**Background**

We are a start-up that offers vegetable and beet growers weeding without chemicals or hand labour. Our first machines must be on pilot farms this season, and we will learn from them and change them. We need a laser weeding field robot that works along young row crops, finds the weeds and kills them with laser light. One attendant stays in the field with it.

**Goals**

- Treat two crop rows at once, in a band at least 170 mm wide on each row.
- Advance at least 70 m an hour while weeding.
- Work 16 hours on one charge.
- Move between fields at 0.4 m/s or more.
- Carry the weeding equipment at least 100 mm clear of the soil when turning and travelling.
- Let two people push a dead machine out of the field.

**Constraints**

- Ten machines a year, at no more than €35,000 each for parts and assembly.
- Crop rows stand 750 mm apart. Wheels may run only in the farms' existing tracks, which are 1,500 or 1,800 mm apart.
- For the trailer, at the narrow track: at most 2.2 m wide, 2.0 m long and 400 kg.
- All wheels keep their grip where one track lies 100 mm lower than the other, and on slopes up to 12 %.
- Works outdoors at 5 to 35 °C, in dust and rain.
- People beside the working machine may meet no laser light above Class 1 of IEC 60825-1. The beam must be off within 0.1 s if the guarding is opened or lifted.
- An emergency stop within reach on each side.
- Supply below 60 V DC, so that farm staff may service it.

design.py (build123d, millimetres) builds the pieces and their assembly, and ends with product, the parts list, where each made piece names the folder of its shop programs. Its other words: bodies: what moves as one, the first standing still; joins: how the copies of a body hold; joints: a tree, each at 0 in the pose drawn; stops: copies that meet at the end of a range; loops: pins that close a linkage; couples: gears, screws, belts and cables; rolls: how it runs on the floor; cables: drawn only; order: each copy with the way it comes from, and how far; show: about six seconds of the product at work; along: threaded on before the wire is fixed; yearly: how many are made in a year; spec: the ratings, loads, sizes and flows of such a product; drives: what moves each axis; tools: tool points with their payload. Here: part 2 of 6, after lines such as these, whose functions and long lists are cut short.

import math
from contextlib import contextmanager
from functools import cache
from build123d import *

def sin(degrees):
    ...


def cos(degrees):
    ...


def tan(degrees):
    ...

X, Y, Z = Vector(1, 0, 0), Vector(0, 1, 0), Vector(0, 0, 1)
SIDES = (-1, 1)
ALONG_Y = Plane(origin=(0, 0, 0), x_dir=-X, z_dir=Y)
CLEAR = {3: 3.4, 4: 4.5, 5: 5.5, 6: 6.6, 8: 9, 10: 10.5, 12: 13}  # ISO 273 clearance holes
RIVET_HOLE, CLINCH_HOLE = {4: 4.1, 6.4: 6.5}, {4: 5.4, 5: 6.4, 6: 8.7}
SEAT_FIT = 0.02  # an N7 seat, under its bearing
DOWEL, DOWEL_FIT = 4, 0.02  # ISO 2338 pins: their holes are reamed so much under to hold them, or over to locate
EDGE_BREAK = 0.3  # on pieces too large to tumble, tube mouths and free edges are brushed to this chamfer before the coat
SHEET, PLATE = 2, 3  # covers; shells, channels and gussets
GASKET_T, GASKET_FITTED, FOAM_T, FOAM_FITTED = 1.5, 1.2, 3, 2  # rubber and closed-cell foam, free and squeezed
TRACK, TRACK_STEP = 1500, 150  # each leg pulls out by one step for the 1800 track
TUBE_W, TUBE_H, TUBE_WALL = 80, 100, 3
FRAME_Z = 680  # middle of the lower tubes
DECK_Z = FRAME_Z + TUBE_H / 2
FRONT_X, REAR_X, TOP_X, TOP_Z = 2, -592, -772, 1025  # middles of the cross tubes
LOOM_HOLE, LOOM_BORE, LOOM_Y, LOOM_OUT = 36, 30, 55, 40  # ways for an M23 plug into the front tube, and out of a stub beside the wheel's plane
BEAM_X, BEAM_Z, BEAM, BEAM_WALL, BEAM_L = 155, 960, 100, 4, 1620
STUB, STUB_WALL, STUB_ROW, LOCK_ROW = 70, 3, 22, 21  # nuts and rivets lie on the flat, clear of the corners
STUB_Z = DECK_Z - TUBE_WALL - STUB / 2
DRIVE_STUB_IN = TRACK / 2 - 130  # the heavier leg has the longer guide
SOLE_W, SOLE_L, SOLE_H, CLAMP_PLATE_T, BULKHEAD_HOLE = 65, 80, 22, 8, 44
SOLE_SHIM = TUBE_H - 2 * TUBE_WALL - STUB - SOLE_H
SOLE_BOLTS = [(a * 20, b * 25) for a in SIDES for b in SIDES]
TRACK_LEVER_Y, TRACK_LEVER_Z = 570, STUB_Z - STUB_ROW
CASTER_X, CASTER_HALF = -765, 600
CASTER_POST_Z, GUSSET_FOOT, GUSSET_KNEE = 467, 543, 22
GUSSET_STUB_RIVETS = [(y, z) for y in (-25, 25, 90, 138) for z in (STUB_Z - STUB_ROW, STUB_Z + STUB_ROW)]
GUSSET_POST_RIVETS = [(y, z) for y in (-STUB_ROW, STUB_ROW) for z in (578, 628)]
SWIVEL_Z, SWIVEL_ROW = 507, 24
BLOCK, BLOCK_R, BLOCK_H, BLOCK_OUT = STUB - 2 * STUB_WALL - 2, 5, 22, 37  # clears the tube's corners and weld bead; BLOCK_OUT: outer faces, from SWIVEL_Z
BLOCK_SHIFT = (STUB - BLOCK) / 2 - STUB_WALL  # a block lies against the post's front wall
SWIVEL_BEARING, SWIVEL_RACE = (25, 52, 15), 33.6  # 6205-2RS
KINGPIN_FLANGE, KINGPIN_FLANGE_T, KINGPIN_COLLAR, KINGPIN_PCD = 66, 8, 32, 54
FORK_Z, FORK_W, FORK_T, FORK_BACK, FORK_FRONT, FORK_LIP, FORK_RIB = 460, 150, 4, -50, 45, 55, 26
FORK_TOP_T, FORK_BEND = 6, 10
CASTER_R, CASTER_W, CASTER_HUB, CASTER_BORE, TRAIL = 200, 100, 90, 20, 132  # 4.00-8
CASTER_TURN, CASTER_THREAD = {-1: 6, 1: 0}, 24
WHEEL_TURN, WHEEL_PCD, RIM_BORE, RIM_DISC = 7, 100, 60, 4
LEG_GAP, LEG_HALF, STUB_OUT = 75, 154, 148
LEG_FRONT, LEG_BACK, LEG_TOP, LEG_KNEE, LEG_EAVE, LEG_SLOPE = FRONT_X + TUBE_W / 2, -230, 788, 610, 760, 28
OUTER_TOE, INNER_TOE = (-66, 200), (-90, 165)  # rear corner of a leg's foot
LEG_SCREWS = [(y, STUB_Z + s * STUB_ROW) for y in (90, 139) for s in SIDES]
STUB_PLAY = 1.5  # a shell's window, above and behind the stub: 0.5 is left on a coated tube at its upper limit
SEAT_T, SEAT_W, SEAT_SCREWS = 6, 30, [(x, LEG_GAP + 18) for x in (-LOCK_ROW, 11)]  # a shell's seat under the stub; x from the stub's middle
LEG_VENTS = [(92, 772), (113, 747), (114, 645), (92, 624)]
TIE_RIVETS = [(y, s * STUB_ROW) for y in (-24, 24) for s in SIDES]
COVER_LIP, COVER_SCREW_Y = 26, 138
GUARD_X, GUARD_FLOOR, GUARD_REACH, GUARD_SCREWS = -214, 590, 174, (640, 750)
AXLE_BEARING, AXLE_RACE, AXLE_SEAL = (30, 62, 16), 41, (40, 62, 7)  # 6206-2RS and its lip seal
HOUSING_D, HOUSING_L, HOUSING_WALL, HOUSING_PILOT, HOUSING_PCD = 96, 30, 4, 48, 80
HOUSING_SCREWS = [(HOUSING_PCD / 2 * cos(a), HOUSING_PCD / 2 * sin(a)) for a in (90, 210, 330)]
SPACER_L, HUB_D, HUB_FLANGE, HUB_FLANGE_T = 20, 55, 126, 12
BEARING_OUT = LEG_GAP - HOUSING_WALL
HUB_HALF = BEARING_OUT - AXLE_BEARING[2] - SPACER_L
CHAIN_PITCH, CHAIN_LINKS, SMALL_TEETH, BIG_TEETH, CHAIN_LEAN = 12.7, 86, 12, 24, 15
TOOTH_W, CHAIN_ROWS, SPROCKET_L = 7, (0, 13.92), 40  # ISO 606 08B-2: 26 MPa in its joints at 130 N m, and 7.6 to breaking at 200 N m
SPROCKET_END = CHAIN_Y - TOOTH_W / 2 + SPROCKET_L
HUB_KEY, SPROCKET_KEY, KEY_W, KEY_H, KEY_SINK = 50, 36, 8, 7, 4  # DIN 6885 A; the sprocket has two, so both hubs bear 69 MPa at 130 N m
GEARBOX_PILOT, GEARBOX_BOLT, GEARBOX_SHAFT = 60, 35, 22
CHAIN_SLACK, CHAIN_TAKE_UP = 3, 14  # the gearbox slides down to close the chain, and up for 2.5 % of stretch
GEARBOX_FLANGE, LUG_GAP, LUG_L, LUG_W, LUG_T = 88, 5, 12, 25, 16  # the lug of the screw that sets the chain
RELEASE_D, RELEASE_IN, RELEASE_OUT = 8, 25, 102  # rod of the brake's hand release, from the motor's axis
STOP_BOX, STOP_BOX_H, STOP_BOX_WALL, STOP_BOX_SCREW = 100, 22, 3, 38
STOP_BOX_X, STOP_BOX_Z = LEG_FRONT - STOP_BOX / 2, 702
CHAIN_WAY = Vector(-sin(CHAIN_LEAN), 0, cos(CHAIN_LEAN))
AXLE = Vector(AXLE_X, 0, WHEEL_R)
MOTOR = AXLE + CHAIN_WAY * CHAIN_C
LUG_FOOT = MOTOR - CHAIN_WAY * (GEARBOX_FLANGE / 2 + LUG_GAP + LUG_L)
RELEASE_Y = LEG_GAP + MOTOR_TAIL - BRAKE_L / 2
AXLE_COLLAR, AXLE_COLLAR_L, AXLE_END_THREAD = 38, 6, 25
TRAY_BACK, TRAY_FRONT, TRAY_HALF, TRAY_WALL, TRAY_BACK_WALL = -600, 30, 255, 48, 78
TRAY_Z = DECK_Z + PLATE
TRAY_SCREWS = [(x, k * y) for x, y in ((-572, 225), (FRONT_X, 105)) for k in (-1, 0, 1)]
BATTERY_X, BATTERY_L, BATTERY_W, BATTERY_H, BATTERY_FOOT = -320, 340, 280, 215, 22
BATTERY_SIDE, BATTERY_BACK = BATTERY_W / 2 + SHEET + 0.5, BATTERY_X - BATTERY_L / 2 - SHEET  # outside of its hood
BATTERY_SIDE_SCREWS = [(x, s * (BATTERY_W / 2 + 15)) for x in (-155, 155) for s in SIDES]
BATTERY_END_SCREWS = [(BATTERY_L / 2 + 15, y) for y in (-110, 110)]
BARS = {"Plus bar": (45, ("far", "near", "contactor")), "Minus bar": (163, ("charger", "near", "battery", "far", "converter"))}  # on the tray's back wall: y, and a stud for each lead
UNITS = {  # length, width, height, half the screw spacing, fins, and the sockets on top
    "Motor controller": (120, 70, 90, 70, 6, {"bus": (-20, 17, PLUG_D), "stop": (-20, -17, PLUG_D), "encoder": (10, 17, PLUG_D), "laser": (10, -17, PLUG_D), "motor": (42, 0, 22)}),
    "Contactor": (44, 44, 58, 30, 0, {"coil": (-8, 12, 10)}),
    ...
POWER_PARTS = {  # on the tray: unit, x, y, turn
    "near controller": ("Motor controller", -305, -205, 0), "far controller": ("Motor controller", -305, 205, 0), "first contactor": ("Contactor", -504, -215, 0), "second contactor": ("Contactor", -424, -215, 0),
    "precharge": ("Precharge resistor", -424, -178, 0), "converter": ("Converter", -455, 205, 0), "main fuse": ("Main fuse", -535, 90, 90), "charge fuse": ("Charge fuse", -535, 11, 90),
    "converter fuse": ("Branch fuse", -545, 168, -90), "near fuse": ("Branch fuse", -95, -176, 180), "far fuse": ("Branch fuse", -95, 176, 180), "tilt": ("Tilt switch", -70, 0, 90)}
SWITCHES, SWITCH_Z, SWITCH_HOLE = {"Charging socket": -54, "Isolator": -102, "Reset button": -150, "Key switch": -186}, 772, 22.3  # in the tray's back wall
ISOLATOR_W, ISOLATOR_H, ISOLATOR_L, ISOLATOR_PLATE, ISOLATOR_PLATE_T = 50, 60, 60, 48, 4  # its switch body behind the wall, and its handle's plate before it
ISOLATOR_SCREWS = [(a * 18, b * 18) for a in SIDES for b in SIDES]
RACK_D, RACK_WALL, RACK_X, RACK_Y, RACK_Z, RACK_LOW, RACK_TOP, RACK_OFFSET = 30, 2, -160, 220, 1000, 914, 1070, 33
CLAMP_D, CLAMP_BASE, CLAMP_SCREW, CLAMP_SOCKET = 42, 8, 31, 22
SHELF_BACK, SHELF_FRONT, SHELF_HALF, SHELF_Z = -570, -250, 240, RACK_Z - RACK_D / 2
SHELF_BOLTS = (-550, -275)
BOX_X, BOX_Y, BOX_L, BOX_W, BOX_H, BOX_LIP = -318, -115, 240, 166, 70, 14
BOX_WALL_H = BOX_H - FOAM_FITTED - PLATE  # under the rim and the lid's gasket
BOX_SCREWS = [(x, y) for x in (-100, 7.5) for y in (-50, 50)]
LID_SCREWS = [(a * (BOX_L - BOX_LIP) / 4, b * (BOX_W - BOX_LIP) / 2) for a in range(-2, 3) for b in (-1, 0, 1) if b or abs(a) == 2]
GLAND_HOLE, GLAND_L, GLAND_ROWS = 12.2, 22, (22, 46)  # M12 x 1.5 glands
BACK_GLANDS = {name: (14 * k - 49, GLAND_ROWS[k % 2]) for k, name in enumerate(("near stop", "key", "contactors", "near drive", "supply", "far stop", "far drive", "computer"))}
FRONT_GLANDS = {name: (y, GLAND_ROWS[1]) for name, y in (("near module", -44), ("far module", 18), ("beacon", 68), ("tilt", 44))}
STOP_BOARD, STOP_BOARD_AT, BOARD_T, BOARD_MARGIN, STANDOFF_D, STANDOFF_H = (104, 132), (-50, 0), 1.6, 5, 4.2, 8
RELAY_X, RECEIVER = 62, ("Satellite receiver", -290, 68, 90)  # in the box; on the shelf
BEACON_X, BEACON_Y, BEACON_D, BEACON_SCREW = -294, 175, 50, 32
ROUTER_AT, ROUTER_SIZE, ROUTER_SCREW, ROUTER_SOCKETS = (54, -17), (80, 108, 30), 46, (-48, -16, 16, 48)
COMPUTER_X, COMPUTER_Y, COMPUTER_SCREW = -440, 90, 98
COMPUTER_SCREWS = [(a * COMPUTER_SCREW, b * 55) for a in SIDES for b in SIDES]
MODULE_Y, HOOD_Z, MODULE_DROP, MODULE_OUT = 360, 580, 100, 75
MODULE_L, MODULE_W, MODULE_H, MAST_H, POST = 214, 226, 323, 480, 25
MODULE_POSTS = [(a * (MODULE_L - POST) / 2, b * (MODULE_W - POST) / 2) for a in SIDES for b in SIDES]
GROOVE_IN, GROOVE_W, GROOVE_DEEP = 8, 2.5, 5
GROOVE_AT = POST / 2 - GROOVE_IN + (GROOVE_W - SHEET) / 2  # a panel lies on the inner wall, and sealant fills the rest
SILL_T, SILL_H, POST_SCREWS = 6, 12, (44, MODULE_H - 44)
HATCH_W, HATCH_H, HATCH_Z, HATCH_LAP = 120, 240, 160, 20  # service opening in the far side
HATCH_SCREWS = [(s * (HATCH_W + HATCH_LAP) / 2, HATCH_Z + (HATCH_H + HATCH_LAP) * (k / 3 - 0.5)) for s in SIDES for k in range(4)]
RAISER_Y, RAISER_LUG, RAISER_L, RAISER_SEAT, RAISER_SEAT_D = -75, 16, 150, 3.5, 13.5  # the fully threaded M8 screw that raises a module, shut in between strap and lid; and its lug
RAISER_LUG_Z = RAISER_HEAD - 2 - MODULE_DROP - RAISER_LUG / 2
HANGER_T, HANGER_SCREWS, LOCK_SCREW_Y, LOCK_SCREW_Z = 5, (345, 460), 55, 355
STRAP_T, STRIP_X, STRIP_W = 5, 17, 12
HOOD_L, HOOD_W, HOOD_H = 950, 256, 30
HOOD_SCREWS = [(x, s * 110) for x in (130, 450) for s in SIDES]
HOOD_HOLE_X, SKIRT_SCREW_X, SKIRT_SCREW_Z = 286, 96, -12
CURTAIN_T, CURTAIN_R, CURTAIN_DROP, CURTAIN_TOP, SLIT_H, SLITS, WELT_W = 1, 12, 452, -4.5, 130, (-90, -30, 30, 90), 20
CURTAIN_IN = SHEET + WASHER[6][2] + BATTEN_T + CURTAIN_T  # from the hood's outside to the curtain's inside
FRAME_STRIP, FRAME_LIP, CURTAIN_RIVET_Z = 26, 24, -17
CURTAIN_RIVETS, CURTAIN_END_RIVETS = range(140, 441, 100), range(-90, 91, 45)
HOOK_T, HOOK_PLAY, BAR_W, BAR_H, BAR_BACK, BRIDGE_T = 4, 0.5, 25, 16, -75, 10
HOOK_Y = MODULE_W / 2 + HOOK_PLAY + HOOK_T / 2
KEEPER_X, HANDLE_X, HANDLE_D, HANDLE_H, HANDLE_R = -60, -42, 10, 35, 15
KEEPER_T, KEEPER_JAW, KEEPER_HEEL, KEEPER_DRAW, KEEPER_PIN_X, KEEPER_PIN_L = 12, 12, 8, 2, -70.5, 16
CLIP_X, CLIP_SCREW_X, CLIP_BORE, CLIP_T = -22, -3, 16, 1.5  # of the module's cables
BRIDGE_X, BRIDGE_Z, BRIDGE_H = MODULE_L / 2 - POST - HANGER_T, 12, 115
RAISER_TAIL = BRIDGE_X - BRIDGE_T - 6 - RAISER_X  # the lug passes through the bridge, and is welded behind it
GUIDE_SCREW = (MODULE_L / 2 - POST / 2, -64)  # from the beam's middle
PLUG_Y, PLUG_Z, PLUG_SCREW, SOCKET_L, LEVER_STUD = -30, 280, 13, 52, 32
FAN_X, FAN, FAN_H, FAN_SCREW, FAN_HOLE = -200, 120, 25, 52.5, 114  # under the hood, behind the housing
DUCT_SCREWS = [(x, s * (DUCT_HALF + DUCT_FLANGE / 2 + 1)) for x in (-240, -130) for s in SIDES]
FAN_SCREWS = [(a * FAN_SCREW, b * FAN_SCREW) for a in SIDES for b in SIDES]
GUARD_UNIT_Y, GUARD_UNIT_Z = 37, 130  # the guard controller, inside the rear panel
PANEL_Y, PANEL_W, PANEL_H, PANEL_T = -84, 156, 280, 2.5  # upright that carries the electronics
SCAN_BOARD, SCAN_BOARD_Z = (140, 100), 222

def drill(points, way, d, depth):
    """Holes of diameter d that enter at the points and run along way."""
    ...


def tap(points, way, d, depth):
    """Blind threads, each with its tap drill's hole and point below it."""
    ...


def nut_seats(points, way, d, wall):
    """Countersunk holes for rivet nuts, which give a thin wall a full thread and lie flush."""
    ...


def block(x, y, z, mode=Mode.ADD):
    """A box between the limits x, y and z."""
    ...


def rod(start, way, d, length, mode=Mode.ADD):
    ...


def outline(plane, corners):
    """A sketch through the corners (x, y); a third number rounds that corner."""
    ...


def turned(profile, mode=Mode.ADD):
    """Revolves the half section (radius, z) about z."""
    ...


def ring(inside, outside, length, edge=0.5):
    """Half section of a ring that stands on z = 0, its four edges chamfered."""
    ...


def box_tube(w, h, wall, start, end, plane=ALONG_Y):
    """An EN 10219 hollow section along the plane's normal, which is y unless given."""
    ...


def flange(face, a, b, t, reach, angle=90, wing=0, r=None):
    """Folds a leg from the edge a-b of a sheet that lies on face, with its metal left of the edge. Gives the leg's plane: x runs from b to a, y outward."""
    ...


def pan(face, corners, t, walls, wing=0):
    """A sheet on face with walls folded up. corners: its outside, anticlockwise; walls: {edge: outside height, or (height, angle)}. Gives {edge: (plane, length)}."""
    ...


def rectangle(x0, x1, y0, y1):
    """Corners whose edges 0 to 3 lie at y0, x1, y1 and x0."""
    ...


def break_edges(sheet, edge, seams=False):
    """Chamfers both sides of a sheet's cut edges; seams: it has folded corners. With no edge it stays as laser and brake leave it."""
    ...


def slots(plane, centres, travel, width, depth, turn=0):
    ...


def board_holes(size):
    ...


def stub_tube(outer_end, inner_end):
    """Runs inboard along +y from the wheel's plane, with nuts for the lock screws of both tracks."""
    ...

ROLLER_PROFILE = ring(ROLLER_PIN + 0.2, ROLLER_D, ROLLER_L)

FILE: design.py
@cache
def make_stub_roller():  # carries a leg while it is drawn out, and stops it at its shoe
    with BuildPart() as roller:
        turned(ROLLER_PROFILE)
    return roller.part


@cache
def make_caster_post():
    """Its origin lies midway between the swivel bearings."""
    with BuildPart() as post:
        box_tube(STUB, STUB, STUB_WALL, CASTER_POST_Z - SWIVEL_Z, STUB_Z - STUB / 2 - SWIVEL_Z, Plane.XY)
        drill([(STUB / 2, y, z - SWIVEL_Z) for y, z in GUSSET_POST_RIVETS], -X, RIVET_HOLE[6.4], STUB)
        drill([(STUB / 2, a * SWIVEL_ROW, b * SWIVEL_ROW) for a in SIDES for b in SIDES], -X, CLEAR[6], STUB_WALL)
        drill([(STUB / 2, 0, 0)], -X, 11, STUB_WALL)
    return post.part


@cache
def make_caster_gusset():
    """Its origin lies on the swivel's axis, level with the stub's middle."""
    half, inboard, top, under = STUB / 2, TRACK / 2 - CASTER_HALF - 0.5, STUB / 2, FRAME_Z - TUBE_H / 2 - STUB_Z
    with BuildPart() as gusset:
        extrude(outline(Plane.YZ, [(-half, top, 2), (-half, GUSSET_FOOT - STUB_Z, 2), (half, GUSSET_FOOT - STUB_Z, 2), (half, under - GUSSET_KNEE, 6), (half + GUSSET_KNEE, under, 6), (inboard, under, 2), (inboard, top, 2)]), PLATE / 2, both=True)
        drill([(-PLATE, y, z - STUB_Z) for y, z in GUSSET_STUB_RIVETS + GUSSET_POST_RIVETS], X, RIVET_HOLE[6.4], 2 * PLATE)
    return gusset.part


BLOCK_BORE, SWIVEL_SEAT = 46, SWIVEL_BEARING[1] - SEAT_FIT  # shoulder and seat of the outer ring


@cache
def make_swivel_block():
    """The bearing goes in at z = 0."""
    with BuildPart() as seat:
        block((BLOCK_SHIFT - BLOCK / 2, BLOCK_SHIFT + BLOCK / 2), (-BLOCK / 2, BLOCK / 2), (-BLOCK_H, 0))
        fillet(seat.edges().filter_by(Axis.Z), BLOCK_R)
        drill([(0, 0, 0)], -Z, BLOCK_BORE, BLOCK_H)
        drill([(0, 0, 0)], -Z, SWIVEL_SEAT, SWIVEL_BEARING[2])
        turned([(0, 0), (SWIVEL_SEAT / 2 + 0.4, 0), (SWIVEL_SEAT / 2, -0.4), (0, -0.4)], Mode.SUBTRACT)
        tap([(BLOCK_SHIFT + BLOCK / 2, k * SWIVEL_ROW, SWIVEL_ROW - BLOCK_OUT) for k in SIDES], -X, 6, 10.5)
    return seat.part


KINGPIN_SEAT = SWIVEL_Z - BLOCK_OUT - (FORK_Z - FORK_TOP_T)  # the lower bearing, above the flange
KINGPIN_NUT = KINGPIN_SEAT + 2 * BLOCK_OUT
KINGPIN_PROFILE = [(0, -KINGPIN_FLANGE_T), (KINGPIN_FLANGE / 2 - 1, -KINGPIN_FLANGE_T), (KINGPIN_FLANGE / 2, 1 - KINGPIN_FLANGE_T), (KINGPIN_FLANGE / 2, -0.5), (KINGPIN_FLANGE / 2 - 0.5, 0), (KINGPIN_COLLAR / 2, 0), (KINGPIN_COLLAR / 2, KINGPIN_SEAT - 0.5), (KINGPIN_COLLAR / 2 - 0.5, KINGPIN_SEAT),
                   (SWIVEL_BEARING[0] / 2, KINGPIN_SEAT), (SWIVEL_BEARING[0] / 2, KINGPIN_NUT - 4), (SWIVEL_BEARING[0] / 2 - 1, KINGPIN_NUT - 3), (8.3, KINGPIN_NUT - 3), (8.3, KINGPIN_NUT + 2), (10, KINGPIN_NUT + 2), (10, KINGPIN_NUT + 26), (8, KINGPIN_NUT + 28), (0, KINGPIN_NUT + 28)]
KINGPIN_SCREWS = [(KINGPIN_PCD / 2 * cos(a), KINGPIN_PCD / 2 * sin(a)) for a in range(45, 360, 90)]


@cache
def make_kingpin():
    with BuildPart() as kingpin:
        turned(KINGPIN_PROFILE)
        drill([(x, y, 0) for x, y in KINGPIN_SCREWS], -Z, 6, KINGPIN_FLANGE_T)
    return kingpin.part


KINGPIN_SPACER_PROFILE = ring(SWIVEL_BEARING[0] + 0.2, KINGPIN_COLLAR, 2 * (BLOCK_OUT - SWIVEL_BEARING[2]))


@cache
def make_kingpin_spacer():
    with BuildPart() as spacer:
        turned(KINGPIN_SPACER_PROFILE)
    return spacer.part


@cache
def make_fork_bridge():
    """The swivel's axis is z, and the top face lies on z = 0."""
    half, setback, top = FORK_W / 2 - FORK_T, FORK_TOP_T + FORK_BEND, Plane((0, 0, 0), x_dir=X, z_dir=-Z)
    fold = FORK_FRONT + 4 - setback
    with BuildPart() as bridge:
        extrude(outline(top, rectangle(FORK_BACK, fold, -half, half)), FORK_TOP_T, dir=-Z)
        flange(top, (fold, -half), (fold, half), FORK_TOP_T, FORK_LIP - setback, r=FORK_BEND)
        drill([(0, 0, 0)], -Z, KINGPIN_COLLAR + 0.4, FORK_TOP_T)
        drill([(x, y, 0) for x, y in KINGPIN_SCREWS], -Z, CLEAR[6], FORK_TOP_T)
    return bridge.part


@cache
def make_fork_cheek_near():
    """Its inner face lies on y = 0, and its rib is folded outward."""
    hub = CASTER_R - FORK_Z
    with BuildPart() as cheek:
        legs = pan(Plane.XZ, [(FORK_FRONT + 4, -FORK_LIP), (FORK_FRONT + 4, -8), (FORK_FRONT - 4, 0), (FORK_BACK - 8, 0), (-TRAIL - 32, hub - 14), (-TRAIL + 20, hub - 24)], FORK_T, {3: FORK_RIB})
        drill([(-TRAIL, 0, hub)], -Y, CLEAR[12], FORK_T)
        rib, _ = legs[3]
        drill([rib.from_local_coords((x, 9)) for x in (12, 38)], rib.z_dir, CLEAR[4], FORK_T)
    return cheek.part


@cache
def make_fork_cheek_far():
    return mirror(make_fork_cheek_near(), Plane.XZ)


FORK_GAP = FORK_W - 2 * FORK_T
CASTER_AXLE_PROFILE = [(0, 0), (CASTER_BORE / 2 - 1, 0), (CASTER_BORE / 2 - 0.02, 1), (CASTER_BORE / 2 - 0.02, FORK_GAP - 1), (CASTER_BORE / 2 - 1, FORK_GAP), (0, FORK_GAP)]
CASTER_SPACER_PROFILE = ring(CASTER_BORE + 0.2, 28, (FORK_GAP - CASTER_HUB) / 2)


@cache
def make_caster_axle():
    with BuildPart() as axle:
        turned(CASTER_AXLE_PROFILE)
        tap([(0, 0, 0)], Z, 12, CASTER_THREAD)
        tap([(0, 0, FORK_GAP)], -Z, 12, CASTER_THREAD)
    return axle.part


@cache
def make_caster_spacer():
    with BuildPart() as spacer:
        turned(CASTER_SPACER_PROFILE)
    return spacer.part


# Drive legs. Shells and covers stand on the -y side of the wheel's plane; their mirror images on the other.


LEG_NUTS = [(STUB / 2, s * y, z - STUB_Z) for y, z in LEG_SCREWS for s in SIDES] + [(STUB / 2, TRACK / 2 - TRACK_LEVER_Y + k * TRACK_STEP, s * STUB_ROW) for k in (0, 1) for s in SIDES]
SEAT_NUTS = [(x, s * y) for x, y in SEAT_SCREWS for s in SIDES]


@cache
def make_drive_stub():
    with BuildPart() as stub:
        stub_tube(STUB_OUT, DRIVE_STUB_IN)
        nut_seats(LEG_NUTS, -X, 6, STUB_WALL)  # for the shells, and for the lever at both tracks
        for s in SIDES:  # for the shells' seats; the far stub lies the other way up
            nut_seats([(x, y, s * STUB / 2) for x, y in SEAT_NUTS], Z * -s, 8, STUB_WALL)
        drill([(STUB / 2, y, z) for y, z in TIE_RIVETS], -X, RIVET_HOLE[4], STUB_WALL)
        drill([(-STUB / 2, -LOOM_OUT, 0)], X, LOOM_HOLE, STUB_WALL)  # motor cables
    return stub.part


@cache
def make_stub_bulkhead():  # keeps the stub's inner end square under the leg's moment, and lets the cables through
    with BuildPart() as bulkhead:
        with BuildSketch():
            RectangleRounded(STUB - STUB_WALL, STUB - STUB_WALL, 1.5 * STUB_WALL)
            Circle(BULKHEAD_HOLE / 2, mode=Mode.SUBTRACT)
        extrude(amount=SEAT_T)
    return bulkhead.part


def sole(width, thick, hole):
    """One layer of the joint between a drive stub and the front tube's floor."""
    block((-width / 2, width / 2), (-SOLE_L / 2, SOLE_L / 2), (-thick, 0))
    drill([(x, y, 0) for x, y in SOLE_BOLTS], -Z, hole, thick)


@cache
def make_drive_shoe():
    with BuildPart() as shoe:
        sole(SOLE_W, SOLE_H, 8)
    return shoe.part


@cache
def make_shoe_shim():  # picked from 0.5 to 3 thick, to leave the coated stub 0.3 of play in its own tube until the bolts take that up; drawn without the play
    with BuildPart() as shim:
        sole(SOLE_W, SOLE_SHIM, CLEAR[8])
    return shim.part


@cache
def make_clamp_plate():  # covers the flat of the tube's floor, and so leads the bolts' pull into its upright walls
    with BuildPart() as plate:
        sole(TUBE_W - 4 * TUBE_WALL, CLAMP_PLATE_T, CLEAR[8])
        fillet(plate.edges().filter_by(Axis.Z).filter_by(lambda edge: abs(edge.center().Y) > SOLE_L / 2 - 1), 4)
    return plate.part


@cache
def make_shell_seat():
    """Is welded to a shell's web and front flange, under the stub, whose middle is x = 0. Stub and shell are screwed together on these two faces, so the leg's moment goes by bearing and shear."""
    web = LEG_GAP + PLATE
    with BuildPart() as seat:
        extrude(outline(Plane.XY, [(-STUB / 2, web), (STUB / 2 - 4, web), (STUB / 2, web + 4), (STUB / 2, web + SEAT_W), (-STUB / 2, web + SEAT_W, 6)]), SEAT_T / 2, both=True)
        drill([(x, y, SEAT_T / 2) for x, y in SEAT_SCREWS], -Z, CLEAR[8], SEAT_T)
    return seat.part


@cache
def make_leg_tie():
    """Fills the front of the stub between the two shells."""
    with BuildPart() as tie:
        block((0, PLATE), (-LEG_GAP - 2 * PLATE + 0.5, LEG_GAP + 2 * PLATE - 0.5), (-STUB / 2 + 0.5, STUB / 2 - 0.5))
        drill([(0, y, z) for y, z in TIE_RIVETS], X, RIVET_HOLE[4], PLATE)
    return tie.part


def cover_screws(toe):
    """Point on the shell's outside and the way out, for each screw of a cover."""
    knee, foot = Vector(LEG_BACK, -COVER_SCREW_Y, LEG_KNEE), Vector(toe[0], -COVER_SCREW_Y, toe[1])
    out = (foot - knee).normalized().cross(-Y)
    return [(knee + Z * 30, -X), (knee + Z * 115, -X), (knee + (foot - knee) * 0.3, out), (knee + (foot - knee) * 0.8, out), (foot + X * (LEG_FRONT - toe[0] - 25), -Z)]


def leg_shell(toe):
    top, depth = LEG_TOP - SHEET, LEG_HALF - SHEET - LEG_GAP
    pan(Plane.XZ.offset(LEG_GAP), [(LEG_FRONT, toe[1]), (LEG_FRONT, top), (LEG_BACK, top), (LEG_BACK, LEG_KNEE), toe], PLATE, {0: depth, **dict.fromkeys((2, 3, 4), depth - SHEET)})
    eave = LEG_EAVE - (SHEET + 0.5) / cos(LEG_SLOPE)
    extrude(outline(Plane.YZ, [(-LEG_HALF, eave), (-LEG_HALF + (LEG_TOP - eave) / tan(LEG_SLOPE), LEG_TOP), (-LEG_HALF, LEG_TOP)]), -LEG_BACK + 1, both=True, mode=Mode.SUBTRACT)  # under the cover's slope
    block((LEG_FRONT - PLATE - STUB - STUB_PLAY, LEG_FRONT), (-LEG_GAP, -LEG_GAP - 2 * PLATE), (STUB_Z - STUB / 2, STUB_Z + STUB / 2 + STUB_PLAY), Mode.SUBTRACT)  # the stub passes here
    drill([(LEG_FRONT, -y, z) for y, z in LEG_SCREWS], -X, CLEAR[6], PLATE)
    drill([(LEG_FRONT, -y, z) for y, z in LEG_VENTS], -X, 4.5, PLATE)
    drill([AXLE - Y * LEG_GAP], -Y, HOUSING_PILOT + 0.2, PLATE)
    drill([AXLE + Vector(x, -LEG_GAP, z) for x, z in HOUSING_SCREWS], -Y, CLEAR[6], PLATE)
    drill([(GUARD_X + 15, -LEG_GAP, z) for z in GUARD_SCREWS], -Y, CLEAR[5], PLATE)
    for point, out in cover_screws(toe):
        drill([point], -out, CLINCH_HOLE[5], PLATE)


GEARBOX_SCREWS = [MOTOR + (CHAIN_WAY * a + CHAIN_WAY.cross(Y) * b) * GEARBOX_BOLT for a in SIDES for b in SIDES]


def take_up_slots(points, width):
    """In a shell's web, for what slides with the gearbox."""
    centres = [p + CHAIN_WAY * (CHAIN_TAKE_UP - CHAIN_SLACK) / 2 for p in points]
    slots(Plane.XZ.offset(LEG_GAP), [(p.X, p.Z) for p in centres], CHAIN_SLACK + CHAIN_TAKE_UP, width, PLATE, 90 + CHAIN_LEAN)


@cache
def make_outer_shell_near(edge=EDGE_BREAK):
    with BuildPart() as shell:
        leg_shell(OUTER_TOE)
        take_up_slots([MOTOR], 96)  # the motor's tail
        slots(Plane.YZ.offset(LEG_BACK), [(RELEASE_Y, MOTOR.Z + (CHAIN_TAKE_UP - CHAIN_SLACK) / 2)], CHAIN_SLACK + CHAIN_TAKE_UP, RELEASE_D + 2, PLATE, 90)  # the brake's hand release
        break_edges(shell, edge, seams=True)
    return shell.part


@cache
def make_inner_shell_far(edge=EDGE_BREAK):
    with BuildPart() as shell:
        leg_shell(INNER_TOE)
        take_up_slots([MOTOR], GEARBOX_PILOT + 0.4)  # the gearbox slides to tension the chain
        take_up_slots(GEARBOX_SCREWS, CLEAR[8])
        break_edges(shell, edge, seams=True)
    return shell.part


@cache
def make_outer_shell_far(edge=EDGE_BREAK):
    return mirror(make_outer_shell_near(edge), Plane.XZ)


@cache
def make_inner_shell_near(edge=EDGE_BREAK):
    return mirror(make_inner_shell_far(edge), Plane.XZ)


def leg_cover(toe):
    """Face, slope and half of the top, with lips round the shell's back and foot."""
    rake = math.degrees(math.atan2(toe[0] - LEG_BACK, LEG_KNEE - toe[1]))
    corners = [(LEG_FRONT, toe[1] - SHEET), (toe[0] - SHEET * tan(45 - rake / 2), toe[1] - SHEET), (LEG_BACK - SHEET, LEG_KNEE - SHEET * tan(rake / 2)), (LEG_BACK - SHEET, LEG_EAVE), (LEG_FRONT, LEG_EAVE)]
    slope, ridge = (LEG_TOP - LEG_EAVE) / sin(LEG_SLOPE), 2 * SHEET * tan(LEG_SLOPE / 2)
    legs = pan(ALONG_Y.offset(-LEG_HALF), [(-x, z) for x, z in corners], SHEET, {0: COVER_LIP, 1: COVER_LIP, 2: COVER_LIP, 3: (slope - ridge, 90 - LEG_SLOPE)})
    leg, length = legs[3]
    reach = slope - ridge - 2 * SHEET * tan(45 - LEG_SLOPE / 2)
    flange(leg, (length, reach), (0, reach), SHEET, LEG_HALF - slope * cos(LEG_SLOPE) - ridge - 0.25, LEG_SLOPE)
    extrude(outline(Plane.YZ.offset(LEG_BACK), [(-LEG_HALF + 2 * SHEET, LEG_EAVE), (-LEG_HALF + 2 * SHEET, LEG_EAVE - 3), (-LEG_HALF + COVER_LIP, LEG_EAVE - 3), (-LEG_HALF + COVER_LIP, LEG_EAVE)]), -SHEET, mode=Mode.SUBTRACT)
    for point, out in cover_screws(toe):
        drill([point], out, CLEAR[5], SHEET)


STOP_BOX_SCREWS = [(a * STOP_BOX_SCREW, b * STOP_BOX_SCREW) for a in SIDES for b in SIDES]


@cache
def make_outer_cover_near(edge=EDGE_BREAK):
    with BuildPart() as cover:
        leg_cover(OUTER_TOE)
        drill([(STOP_BOX_X, -LEG_HALF, STOP_BOX_Z)], Y, 52, SHEET)  # the button's contacts
        drill([(STOP_BOX_X + x, -LEG_HALF, STOP_BOX_Z + z) for x, z in STOP_BOX_SCREWS], Y, 3.8, SHEET)
        break_edges(cover, edge, seams=True)
    return cover.part


@cache
def make_inner_cover_far(edge=EDGE_BREAK):
    with BuildPart() as cover:
        leg_cover(INNER_TOE)
        block((FRONT_X - TUBE_W / 2 + 2, LEG_FRONT), (-LEG_HALF, -LEG_HALF + SHEET), (FRAME_Z - TUBE_H / 2 + 2, DECK_Z - 2), Mode.SUBTRACT)  # stub and shoe pass here
        break_edges(cover, edge, seams=True)
    return cover.part


@cache
def make_outer_cover_far(edge=EDGE_BREAK):
    return mirror(make_outer_cover_near(edge), Plane.XZ)


@cache
def make_inner_cover_near(edge=EDGE_BREAK):
    return mirror(make_inner_cover_far(edge), Plane.XZ)


@cache
def make_motor_guard():  # closes the back and floor between the shells
    with BuildPart() as guard:
        pan(Plane.YZ.offset(GUARD_X), rectangle(-LEG_GAP, LEG_GAP, GUARD_FLOOR, LEG_TOP - SHEET), SHEET, {0: GUARD_REACH, 1: 25, 3: 25})
        drill([(GUARD_X + 15, -LEG_GAP, z) for z in GUARD_SCREWS], Y, CLINCH_HOLE[5], 2 * LEG_GAP)
        slots(Plane.XY.offset(GUARD_FLOOR), [(LUG_FOOT.X, s * LEG_GAP) for s in SIDES], LUG_T, 26, SHEET, 90)  # the screw that sets the chain is reached from below
    return guard.part


@cache
def make_tension_lug():
    with BuildPart() as lug:
        block((-LUG_T / 2, LUG_T / 2), (-LUG_W / 2, LUG_W / 2), (0, LUG_L))
        drill([(0, 0, 0)], Z, 8, LUG_L)
    return lug.part


AXLE_R, AXLE_THREAD = AXLE_BEARING[0] / 2, 24  # M24 x 1.5
AXLE_END, HUB_OUT = 0.5 - BEARING_OUT, AXLE_COLLAR_L - HUB_HALF  # the axle's outer end; the hub's outer face, on its collar
AXLE_PROFILE = [(0, AXLE_END), (AXLE_R - 1, AXLE_END), (AXLE_R, AXLE_END + 1), (AXLE_R, -HUB_HALF), (AXLE_COLLAR / 2 - 0.5, -HUB_HALF), (AXLE_COLLAR / 2, 0.5 - HUB_HALF), (AXLE_COLLAR / 2, HUB_OUT - 0.5), (AXLE_COLLAR / 2 - 0.5, HUB_OUT),
                (AXLE_R, HUB_OUT), (AXLE_R, SPROCKET_END - 2), (AXLE_R - 1, SPROCKET_END - 1),
                (10.9, SPROCKET_END - 1), (10.9, SPROCKET_END + 2), (AXLE_THREAD / 2, SPROCKET_END + 2), (AXLE_THREAD / 2, SPROCKET_END + 15), (AXLE_THREAD / 2 - 1.2, SPROCKET_END + 16.2), (0, SPROCKET_END + 16.2)]
AXLE_KEYS = [(1, AXLE_COLLAR_L / 2, HUB_KEY), *[(s, SPROCKET_END - SPROCKET_L + SPROCKET_KEY / 2 + 1, SPROCKET_KEY) for s in SIDES]]  # side, middle and length


@cache
def make_drive_axle():
    """Its end bolt frees the outer shell with its bearing, and the wheel then comes off by its four bolts."""
    with BuildPart() as axle:
        turned(AXLE_PROFILE)
        tap([(0, 0, AXLE_END)], Z, 12, AXLE_END_THREAD)
        for s, z, length in AXLE_KEYS:
            slots(Plane.YZ.offset(s * AXLE_R), [(0, z)], length - KEY_W, KEY_W, KEY_SINK, 90)
    return axle.part


HUB_FACE = -HUB_FLANGE_T / 2
HUB_PROFILE = [(AXLE_R + 0.5, HUB_OUT), (HUB_D / 2 - 1, HUB_OUT), (HUB_D / 2, HUB_OUT + 1), (HUB_D / 2, HUB_FACE - 7), (RIM_BORE / 2 - 1.1, HUB_FACE - 7), (RIM_BORE / 2 - 0.1, HUB_FACE - 6), (RIM_BORE / 2 - 0.1, HUB_FACE), (HUB_FLANGE / 2 - 1, HUB_FACE), (HUB_FLANGE / 2, HUB_FACE + 1),
               (HUB_FLANGE / 2, -HUB_FACE - 1), (HUB_FLANGE / 2 - 1, -HUB_FACE), (HUB_D / 2, -HUB_FACE), (HUB_D / 2, HUB_HALF - 1), (HUB_D / 2 - 1, HUB_HALF), (AXLE_R + 0.5, HUB_HALF), (AXLE_R + 0.01, HUB_HALF - 0.5), (AXLE_R + 0.01, HUB_OUT + 0.5)]
WHEEL_BOLTS = [(WHEEL_PCD / 2 * cos(a), WHEEL_PCD / 2 * sin(a)) for a in range(0, 360, 90)]

KEYWAY_TOP = AXLE_R - KEY_SINK + KEY_H + 0.3


@cache
def make_wheel_hub():
    with BuildPart() as hub:
        turned(HUB_PROFILE)
        block((0, KEYWAY_TOP), (-KEY_W / 2, KEY_W / 2), (HUB_OUT, HUB_HALF), Mode.SUBTRACT)
        drill([(x, y, HUB_FACE) for x, y in WHEEL_BOLTS], Z, 12, HUB_FLANGE_T)
    return hub.part


AXLE_SPACER_PROFILE = ring(AXLE_BEARING[0] + 0.1, AXLE_SEAL[0], SPACER_L, 0.8)


@cache
def make_axle_spacer():  # the lip seal runs on it
    with BuildPart() as spacer:
        turned(AXLE_SPACER_PROFILE)
    return spacer.part


SEAT_R = (AXLE_BEARING[1] - SEAT_FIT) / 2
HOUSING_PROFILE = [(21, -PLATE), (HOUSING_PILOT / 2 - 0.5, -PLATE), (HOUSING_PILOT / 2, 0.5 - PLATE), (HOUSING_PILOT / 2, 0), (HOUSING_D / 2 - 0.5, 0), (HOUSING_D / 2, 0.5), (HOUSING_D / 2, HOUSING_L - 2), (HOUSING_D / 2 - 2, HOUSING_L),
                   (SEAT_R + 1, HOUSING_L), (SEAT_R, HOUSING_L - 1), (SEAT_R, HOUSING_WALL), (27, HOUSING_WALL), (27, HOUSING_WALL - 1), (21, HOUSING_WALL - 1)]


@cache
def make_bearing_housing():
    """Sits on the shell's web at z = 0; bearing and seal go in from +z."""
    with BuildPart() as housing:
        turned(HOUSING_PROFILE)
        tap([(x, y, 0) for x, y in HOUSING_SCREWS], Z, 6, 16)
    return housing.part


@cache
def make_stop_box():
    with BuildPart() as room:
        with BuildSketch():
            RectangleRounded(STOP_BOX - 2 * STOP_BOX_WALL, STOP_BOX - 2 * STOP_BOX_WALL, 10 - STOP_BOX_WALL)
        extrude(amount=STOP_BOX_H - STOP_BOX_WALL)
        chamfer(room.edges().group_by(Axis.Z)[-1], 5)
    with BuildPart() as box:
        with BuildSketch():
            RectangleRounded(STOP_BOX, STOP_BOX, 10)
        extrude(amount=STOP_BOX_H)
        fillet(box.edges().group_by(Axis.Z)[-1], 8)
        add(room.part, mode=Mode.SUBTRACT)
        for x, y in STOP_BOX_SCREWS:
            rod((x, y, 0), Z, 9, STOP_BOX_H - 1)
        drill([(x, y, 0) for x, y in STOP_BOX_SCREWS], Z, 2.8, 15)
        drill([(0, 0, STOP_BOX_H)], -Z, SWITCH_HOLE, STOP_BOX_WALL)  # 22 mm control station hole, IEC 60947-5-1
    return box.part


# Tray and rack


def unit_screws(unit, x, y, turn):
    half = UNITS[unit][3]
    return [(x + s * half * cos(turn), y + s * half * sin(turn)) for s in SIDES]


BATTERY_SCREWS = [(BATTERY_X + x, y) for x, y in BATTERY_SIDE_SCREWS] + [(BATTERY_X + s * x, y) for x, y in BATTERY_END_SCREWS for s in SIDES]
POWER_SCREWS = [p for part in POWER_PARTS.values() for p in unit_screws(*part)]
RELAY_SCREWS = unit_screws("Safety relay", RELAY_X, 0, 90)
BAR_SCREWS = [y for name, (middle, _) in BARS.items() for _, y in unit_screws(name, 0, middle, 90)]
GUARD_UNIT_SCREWS = unit_screws("Guard controller", GUARD_UNIT_Y, GUARD_UNIT_Z, 90)
BOX_STANDOFFS = [(STOP_BOARD_AT[0] + x, STOP_BOARD_AT[1] + y) for x, y in board_holes(STOP_BOARD)] + RELAY_SCREWS
SHELF_NUTS = [*[(BOX_X + x, BOX_Y + y) for x, y in BOX_SCREWS], *[(COMPUTER_X + x, COMPUTER_Y + y) for x, y in COMPUTER_SCREWS], *unit_screws(*RECEIVER), *[(BEACON_X + s * BEACON_SCREW, BEACON_Y) for s in SIDES]]
RACK_FOOT_SCREWS = [(RACK_X + k * CLAMP_SCREW, s * RACK_Y) for s in SIDES for k in SIDES]


def switch_holes(x, z, thick):
    drill([(x, y, z) for y in SWITCHES.values()], X, SWITCH_HOLE, thick)
    drill([(x, SWITCHES["Isolator"] + a, z + b) for a, b in ISOLATOR_SCREWS], X, CLEAR[4], thick)


@cache
def make_battery_tray(edge=EDGE_BREAK):
    with BuildPart() as tray:
        pan(Plane.XY, rectangle(TRAY_BACK, TRAY_FRONT, -TRAY_HALF, TRAY_HALF), PLATE, {0: TRAY_BACK_WALL, 2: TRAY_BACK_WALL, 3: TRAY_BACK_WALL})
        ramp = TRAY_BACK + 40
        extrude(outline(Plane.XZ, [(ramp, TRAY_BACK_WALL), (ramp + TRAY_BACK_WALL - TRAY_WALL, TRAY_WALL, 10), (TRAY_FRONT, TRAY_WALL), (TRAY_FRONT, TRAY_BACK_WALL)]), TRAY_HALF, both=True, mode=Mode.SUBTRACT)
        drill([(x, y, 0) for x, y in TRAY_SCREWS], Z, CLEAR[6], PLATE)
        drill([(FRONT_X, s * LOOM_Y, 0) for s in SIDES], Z, LOOM_HOLE, PLATE)
        drill([(x, y, 0) for x, y in BATTERY_SCREWS + POWER_SCREWS], Z, CLINCH_HOLE[5], PLATE)
        drill([(x, y, 0) for x, y in RACK_FOOT_SCREWS], Z, CLINCH_HOLE[6], PLATE)
        switch_holes(TRAY_BACK, SWITCH_Z - DECK_Z, PLATE)
        drill([(TRAY_BACK, y, SWITCH_Z - DECK_Z) for y in BAR_SCREWS], X, CLINCH_HOLE[5], PLATE)
        break_edges(tray, edge, seams=True)
    return tray.part


@cache
def make_switch_cover():
    """A roof with two cheeks over the switches' contacts. Their ring nuts hold it on the tray's back wall, which is x = 0."""
    with BuildPart() as cover:
        pan(Plane.YZ, rectangle(min(SWITCHES.values()) - 22, max(SWITCHES.values()) + 22, -ISOLATOR_H / 2, ISOLATOR_H / 2 + 2 * SHEET + 1), SHEET, dict.fromkeys((1, 2, 3), 54), wing=1.7)
        switch_holes(0, 0, SHEET)
    return cover.part


@cache
def make_battery_hood(edge=EDGE_BREAK):
    """Holds the battery down on the tray, which is z = 0."""
    half, top = BATTERY_SIDE, BATTERY_H + SHEET
    with BuildPart() as hood:
        legs = pan(Plane((0, 0, top), x_dir=X, z_dir=-Z), rectangle(-BATTERY_L / 2, BATTERY_L / 2, -half, half), SHEET, {0: top - 2 * SHEET, 2: top - 2 * SHEET})
        for leg, length in legs.values():
            flange(leg, (length, top - 4 * SHEET), (0, top - 4 * SHEET), SHEET, BATTERY_FOOT - SHEET, -90)
        drill([(x, y, 0) for x, y in BATTERY_SIDE_SCREWS], Z, CLEAR[5], SHEET)
        break_edges(hood, edge)
    return hood.part


@cache
def make_battery_end():
    """Stands against the battery's end, in the hood's coordinates."""
    half = BATTERY_W / 2 + SHEET
    with BuildPart() as end:
        pan(Plane.YZ.offset(BATTERY_L / 2), rectangle(-half, half, 0, BATTERY_H + SHEET), SHEET, {0: BATTERY_FOOT + SHEET})
        drill([(x, y, 0) for x, y in BATTERY_END_SCREWS], Z, CLEAR[5], SHEET)
        block((BATTERY_L / 2, BATTERY_L / 2 + SHEET), (-60, 60), (110, 160), Mode.SUBTRACT)  # terminals at the back, a grip at the front
    return end.part


RACK_ROD_L = RACK_X - CLAMP_SOCKET - (TOP_X + TUBE_W / 2 + CLAMP_BASE)
RACK_POST_L = RACK_TOP - TRAY_Z - CLAMP_BASE
RACK_CROSS_L = 2 * RACK_Y + 44


def rack_tube(length):
    rod((0, 0, 0), Z, RACK_D, length)
    drill([(0, 0, 0)], Z, RACK_D - 2 * RACK_WALL, length)


@cache
def make_rack_rod():
    with BuildPart() as tube:
        rack_tube(RACK_ROD_L)
        drill([(RACK_D / 2, 0, x - TOP_X - TUBE_W / 2 - CLAMP_BASE) for x in SHELF_BOLTS], -X, CLEAR[6], RACK_D)
    return tube.part


@cache
def make_rack_post():
    with BuildPart() as tube:
        rack_tube(RACK_POST_L)
    return tube.part


@cache
def make_rack_cross_tube():
    with BuildPart() as tube:
        rack_tube(RACK_CROSS_L)
    return tube.part


@cache
def make_rack_shelf(edge=EDGE_BREAK):
    with BuildPart() as shelf:
        pan(Plane((0, 0, 0), x_dir=X, z_dir=-Z), rectangle(SHELF_BACK, SHELF_FRONT, -SHELF_HALF, SHELF_HALF), PANEL_T, {1: 18, 3: 18})
        drill([(x, s * RACK_Y, 0) for x in SHELF_BOLTS for s in SIDES], -Z, CLEAR[6], PANEL_T)
        drill([(x, y, 0) for x, y in SHELF_NUTS], -Z, CLINCH_HOLE[5], PANEL_T)
        break_edges(shelf, edge)
    return shelf.part


@cache
def make_equipment_box():
    """Its corners are welded shut, and the rim is welded on all round."""
    with BuildPart() as box:
        pan(Plane.XY, rectangle(-BOX_L / 2, BOX_L / 2, -BOX_W / 2, BOX_W / 2), SHEET, dict.fromkeys(range(4), BOX_WALL_H), wing=1.7)
        drill([(x, y, 0) for x, y in BOX_SCREWS], Z, CLEAR[5], SHEET)
        drill([(x, y, 0) for x, y in BOX_STANDOFFS], Z, STANDOFF_D, SHEET)
        for s, glands in zip(SIDES, (BACK_GLANDS, FRONT_GLANDS)):
            drill([(s * BOX_L / 2, y, z) for y, z in glands.values()], X * -s, GLAND_HOLE, SHEET)
    return box.part


def box_frame(thick, hole):
    """Goes round the box's mouth, with a hole for each screw of the lid."""
    with BuildSketch() as sketch:
        RectangleRounded(BOX_L, BOX_W, 3)
        RectangleRounded(BOX_L - 2 * BOX_LIP, BOX_W - 2 * BOX_LIP, 3, mode=Mode.SUBTRACT)
    extrude(sketch.sketch, thick)
    drill([(x, y, 0) for x, y in LID_SCREWS], Z, hole, thick)


@cache
def make_box_rim():
    with BuildPart() as rim:
        box_frame(PLATE, CLINCH_HOLE[4])
    return rim.part


@cache
def make_lid_gasket():
    with BuildPart() as gasket:
        box_frame(FOAM_T, CLEAR[4])
    return gasket.part


@cache
def make_equipment_lid():
    with BuildPart() as lid:
        with BuildSketch():
            RectangleRounded(BOX_L, BOX_W, 3)
        extrude(amount=SHEET)
        drill([(x, y, 0) for x, y in LID_SCREWS], Z, CLEAR[4], SHEET)
        drill([(ROUTER_AT[0] + s * ROUTER_SCREW, ROUTER_AT[1], 0) for s in SIDES], Z, CLINCH_HOLE[4], SHEET)
    return lid.part


def bare_board(size):
    with BuildPart() as board:
        Box(*size, BOARD_T, align=(Align.CENTER, Align.CENTER, Align.MIN))
        drill([(x, y, 0) for x, y in board_holes(size)], Z, 3.2, BOARD_T)
    return board.part


@cache
def make_stop_board():  # supplies, watchdog and precharge timer, and the wiring of the safety relay
    return bare_board(STOP_BOARD)


@cache
def make_scan_board():  # mirror commands, laser gate, lights and fan of one module
    return bare_board(SCAN_BOARD)


# Module carriage; its origin is the beam's middle


@cache
def make_hook_plate():
    face, seat = BEAM / 2 + HOOK_PLAY, BEAM / 2 + BAR_H
    with BuildPart() as hook:
        extrude(outline(Plane.XZ, [(face, seat), (face, -face), (26, -face, 3), (26, -74, 8), (36, -89, 8), (64, -89, 8), (79, -74, 6), (106, -74, 8), (106, -54, 8), (79, -54, 6),
                                   (79, 39, 10), (102, 67, 6), (97, 84, 6), (56, 99, 20), (29, 96, 12), (13, 80, 6), (13, seat)]), HOOK_T / 2, both=True)
        drill([(face, -HOOK_T, z) for z in (-face, seat)], Y, 5, 2 * HOOK_T)  # relieved corners
        drill([(GUIDE_SCREW[0], -HOOK_T, GUIDE_SCREW[1])], Y, 4, 2 * HOOK_T)
    return hook.part


@cache
def make_hook_bar():
    """Lies on the beam, which is z = 0."""
    with BuildPart() as bar:
        block((BAR_BACK, BEAM / 2 + HOOK_PLAY), (-BAR_W / 2, BAR_W / 2), (0, BAR_H))
        drill([(KEEPER_X, 0, 0)], Z, CLEAR[8], BAR_H)
        drill([(KEEPER_PIN_X, 0, 0)], Z, DOWEL + 0.2, BAR_H)
        drill([(CLIP_SCREW_X, 0, 0)], Z, 6, BAR_H)
    return bar.part


def keeper(play, jaw, top):
    """Hangs under a bar's end, behind the beam, and reaches under it. play: behind the beam; jaw: below it; top: the corners at the bar."""
    face, foot, tip = -BEAM / 2 - play, -BEAM / 2 - 18, KEEPER_JAW - BEAM / 2
    extrude(outline(Plane.XZ, [*top, (face, -BEAM / 2 - jaw), (tip, -BEAM / 2 - jaw, 1), (tip, foot, 6), (BAR_BACK, foot, 12)]), KEEPER_T / 2, both=True)
    tap([(KEEPER_X, 0, top[-1][1])], -Z, 8, 17)
    drill([(KEEPER_PIN_X, 0, BEAM / 2)], -Z, DOWEL - DOWEL_FIT, KEEPER_PIN_L / 2 + 2)  # a dowel into the bar keeps it from turning with its screw


@cache
def make_fixed_keeper():
    with BuildPart() as hook:
        keeper(HOOK_PLAY, 2 * HOOK_PLAY, [(BAR_BACK, BEAM / 2), (-BEAM / 2 - HOOK_PLAY, BEAM / 2)])
    return hook.part


@cache
def make_clamp_keeper():  # rocks on its heel, so that the lever draws jaw and bar onto the beam's back wall
    heel, top = BAR_BACK + KEEPER_HEEL, BEAM / 2 - KEEPER_DRAW
    with BuildPart() as hook:
        keeper(3 * HOOK_PLAY, 0, [(BAR_BACK, BEAM / 2), (heel, BEAM / 2), (heel, top), (-BEAM / 2 - 3 * HOOK_PLAY, top)])
    return hook.part


@cache
def make_hook_bridge():
    with BuildPart() as bridge:
        block((-BRIDGE_T, 0), (HOOK_T / 2 - HOOK_Y, HOOK_Y - HOOK_T / 2), (BRIDGE_Z - BRIDGE_H / 2, BRIDGE_Z + BRIDGE_H / 2))
        drill([(0, s * LOCK_SCREW_Y, HOOD_Z + LOCK_SCREW_Z - BEAM_Z) for s in SIDES], -X, 8, BRIDGE_T)
        with Locations((0, RAISER_Y, HOOD_Z + RAISER_LUG_Z - BEAM_Z)):
            Box(2 * BRIDGE_T, RAISER_LUG + 0.1, RAISER_LUG + 0.1, mode=Mode.SUBTRACT)
    return bridge.part


@cache
def make_height_lug():
    """Reaches from the bridge through the hanger plate; the screw that raises the module stands in its thread, which is z."""
    with BuildPart() as lug:
        block((RAISER_TAIL, RAISER_LUG / 2), (-RAISER_LUG / 2, RAISER_LUG / 2), (-RAISER_LUG / 2, RAISER_LUG / 2))
        drill([(0, 0, RAISER_LUG / 2)], -Z, 8, RAISER_LUG)
    return lug.part


@cache
def make_hook_handle():
    with BuildPart() as handle:
        with BuildLine() as path:
            FilletPolyline((0, -HOOK_Y, 0), (0, -HOOK_Y, HANDLE_H), (0, HOOK_Y, HANDLE_H), (0, HOOK_Y, 0), radius=HANDLE_R)
        with BuildSketch(Plane((0, -HOOK_Y, 0))):
            Circle(HANDLE_D / 2)
        sweep(path=path.line)
    return handle.part


# Module housing


def module_post(height, groove):
    """Its outer faces look to +x and +y; the other two are grooved for the panels."""
    block((-POST / 2, POST / 2), (-POST / 2, POST / 2), (0, height))
    start = -5
    slots(Plane.YZ.offset(-POST / 2), [(GROOVE_AT, (start + groove) / 2)], groove - start, GROOVE_W, GROOVE_DEEP, 90)
    slots(Plane.XZ.offset(POST / 2), [(GROOVE_AT, (start + groove) / 2)], groove - start, GROOVE_W, GROOVE_DEEP, 90)
    tap([(0, 0, 0)], Z, 6, 16)
    tap([(0, 0, height)], -Z, 6, 16)
    tap([(POST / 2, 0, z) for z in POST_SCREWS], -X, 5, 10)  # for fittings; screws keep them clean


@cache
def make_rear_post():
    with BuildPart() as post:
        module_post(MODULE_H, MODULE_H + 5)
    return post.part


@cache
def make_front_post_far():
    with BuildPart() as post:
        module_post(MAST_H, MODULE_H)
        drill([(POST / 2, 0, z) for z in HANGER_SCREWS], -X, CLEAR[5], POST)
    return post.part


@cache
def make_front_post_near():
    return mirror(make_front_post_far(), Plane.XZ)


def module_panel(span):
    """Stands in the grooves of two posts; its faces look along x."""
    half = span / 2 - POST + GROOVE_DEEP - 0.3
    block((-SHEET / 2, SHEET / 2), (-half, half), (0, MODULE_H))


@cache
def make_side_panel():
    with BuildPart() as panel:
        module_panel(MODULE_L)
    return panel.part


@cache
def make_service_panel():
    with BuildPart() as panel:
        module_panel(MODULE_L)
        with BuildSketch(Plane.YZ):
            with Locations((0, HATCH_Z)):
                RectangleRounded(HATCH_W, HATCH_H, 6)
        extrude(amount=SHEET, both=True, mode=Mode.SUBTRACT)
        drill([(-SHEET, y, z) for y, z in HATCH_SCREWS], X, CLINCH_HOLE[4], 2 * SHEET)
    return panel.part


def hatch_sheet(thick, opening):
    """Lies on x = 0, round or over the service opening."""
    with BuildSketch(Plane.YZ) as sketch:
        with Locations((0, HATCH_Z)):
            RectangleRounded(HATCH_W + 2 * HATCH_LAP, HATCH_H + 2 * HATCH_LAP, 6)
            if opening:
                RectangleRounded(HATCH_W, HATCH_H, 6, mode=Mode.SUBTRACT)
    extrude(sketch.sketch, thick, dir=X)
    drill([(0, y, z) for y, z in HATCH_SCREWS], X, CLEAR[4], thick)


@cache
def make_service_cover():
    with BuildPart() as cover:
        hatch_sheet(SHEET, False)
    return cover.part


@cache
def make_cover_gasket():
    with BuildPart() as gasket:
        hatch_sheet(FOAM_T, True)
    return gasket.part


def sill(span):
    """A kerb between two posts, outside a panel whose face is x = 0."""
    block((0, SILL_T), (POST + 0.2 - span / 2, span / 2 - POST - 0.2), (0, SILL_H))


@cache
def make_side_sill():
    with BuildPart() as kerb:
        sill(MODULE_L)
    return kerb.part


@cache
def make_end_sill():
    with BuildPart() as kerb:
        sill(MODULE_W)
    return kerb.part


@cache
def make_rear_panel():
    with BuildPart() as panel:
        module_panel(MODULE_W)
        drill([(-SHEET, -y, z) for y, z in GUARD_UNIT_SCREWS], X, STANDOFF_D, 2 * SHEET)
    return panel.part


@cache
def make_front_panel():
    with BuildPart() as panel:
        module_panel(MODULE_W)
        drill([(-SHEET, PLUG_Y, PLUG_Z)], X, 16, 2 * SHEET)
        drill([(-SHEET, PLUG_Y, PLUG_Z + s * PLUG_SCREW) for s in SIDES], X, CLEAR[4], 2 * SHEET)
    return panel.part


@cache
def make_panel_rib(edge=EDGE_BREAK):
    with BuildPart() as rib:
        block((0, SHEET), (-STRIP_W / 2, STRIP_W / 2), (14, MODULE_H - 4))
        break_edges(rib, edge)
    return rib.part


@cache
def make_module_lid():
    back, front, tongue = -MODULE_L / 2, MODULE_L / 2 - POST - 0.3, MODULE_W / 2 - POST - 0.3
    nose = MODULE_L / 2 - GROOVE_IN + 3
    with BuildPart() as lid:
        extrude(outline(Plane.XY, [(back, -MODULE_W / 2), (front, -MODULE_W / 2), (front, -tongue), (nose, -tongue), (nose, tongue), (front, tongue), (front, MODULE_W / 2), (back, MODULE_W / 2)]), SHEET)
        drill([(x, y, 0) for x, y in MODULE_POSTS if x < 0], Z, CLEAR[6], SHEET)
    return lid.part


@cache
def make_hanger_plate():
    """Lies behind the front posts; its slots set the module's height."""
    with BuildPart() as plate:
        block((-HANGER_T, 0), (-MODULE_W / 2, MODULE_W / 2), (MODULE_H + SHEET, MAST_H))
        slots(Plane.YZ, [(s * LOCK_SCREW_Y, LOCK_SCREW_Z + MODULE_DROP / 2) for s in SIDES], MODULE_DROP + 8 - CLEAR[8], CLEAR[8], HANGER_T, 90)
        with BuildSketch(Plane.YZ):  # the carriage's lug passes here
            with Locations((RAISER_Y, RAISER_LUG_Z + MODULE_DROP / 2)):
                RectangleRounded(RAISER_LUG + 2, RAISER_LUG + MODULE_DROP + 2, 2)
        extrude(amount=-HANGER_T, mode=Mode.SUBTRACT)
        drill([(0, y, z) for x, y in MODULE_POSTS if x > 0 for z in HANGER_SCREWS], -X, 5, HANGER_T)
    return plate.part


@cache
def make_top_strap():
    with BuildPart() as strap:
        with BuildSketch():
            RectangleRounded(POST, MODULE_W, 2)
        extrude(amount=STRAP_T)
        drill([(0, y, 0) for x, y in MODULE_POSTS if x > 0], Z, CLEAR[6], STRAP_T)
        drill([(0, RAISER_Y, 0)], Z, RAISER_SEAT_D, RAISER_SEAT)  # the module rests on the head of its M8 screw
        drill([(0, RAISER_Y, 0)], Z, 7.5, STRAP_T)  # for the key
    return strap.part


@cache
def make_hood(edge=EDGE_BREAK):
    with BuildPart() as hood:
        pan(Plane((0, 0, 0), x_dir=X, z_dir=-Z), rectangle(-HOOD_L / 2, HOOD_L / 2, -HOOD_W / 2, HOOD_W / 2), SHEET, dict.fromkeys(range(4), HOOD_H), wing=1.7)
        with BuildSketch():  # the optics stand in this opening
            RectangleRounded(MODULE_L - 2 * POST, MODULE_W - 2 * GROOVE_IN - 12, 2)
        extrude(amount=-SHEET, mode=Mode.SUBTRACT)
        drill([(x, y, 0) for x, y in MODULE_POSTS], -Z, CLEAR[6], SHEET)
        drill([(s * x, y, 0) for x, y in HOOD_SCREWS for s in SIDES], -Z, CLEAR[5], SHEET)
        drill([(s * HOOD_HOLE_X, y, 0) for x, y in HOOD_SCREWS[:2] for s in SIDES], -Z, 4.5, SHEET)
        drill([(s * SKIRT_SCREW_X, -HOOD_W / 2, SKIRT_SCREW_Z) for s in SIDES], Y, CLEAR[6], HOOD_W)
        drill([(FAN_X, 0, 0)], -Z, FAN_HOLE, SHEET)  # fresh air
        drill([(FAN_X + x, y, 0) for x, y in FAN_SCREWS] + [(x, y, 0) for x, y in DUCT_SCREWS], -Z, CLEAR[4], SHEET)
        break_edges(hood, edge)
    return hood.part


SKIRT_X, SKIRT_Y = HOOD_L / 2 - CURTAIN_IN, HOOD_W / 2 - CURTAIN_IN  # the curtain's inner faces


@cache
def make_curtain_frame():
    start, cut = MODULE_L / 2 + 3, CURTAIN_R
    half = [(start, FRAME_STRIP - SKIRT_Y), (start, -SKIRT_Y), (SKIRT_X - cut, -SKIRT_Y), (SKIRT_X - cut, cut - SKIRT_Y), (SKIRT_X, cut - SKIRT_Y)]
    corners = half + [(x, -y) for x, y in half[::-1]] + [(SKIRT_X - FRAME_STRIP - cut, s * (SKIRT_Y - FRAME_STRIP)) for s in (1, -1)]
    with BuildPart() as frame:
        pan(Plane((0, 0, -SHEET), x_dir=X, z_dir=-Z), corners, SHEET, dict.fromkeys((1, 4, 7), FRAME_LIP))
        drill([(x, y, -SHEET) for x, y in HOOD_SCREWS], -Z, CLINCH_HOLE[5], SHEET)
        drill([(x, -SKIRT_Y, CURTAIN_RIVET_Z) for x in CURTAIN_RIVETS], Y, RIVET_HOLE[4], 2 * SKIRT_Y)
        drill([(SKIRT_X, y, CURTAIN_RIVET_Z) for y in CURTAIN_END_RIVETS], -X, RIVET_HOLE[4], SHEET)
    return frame.part
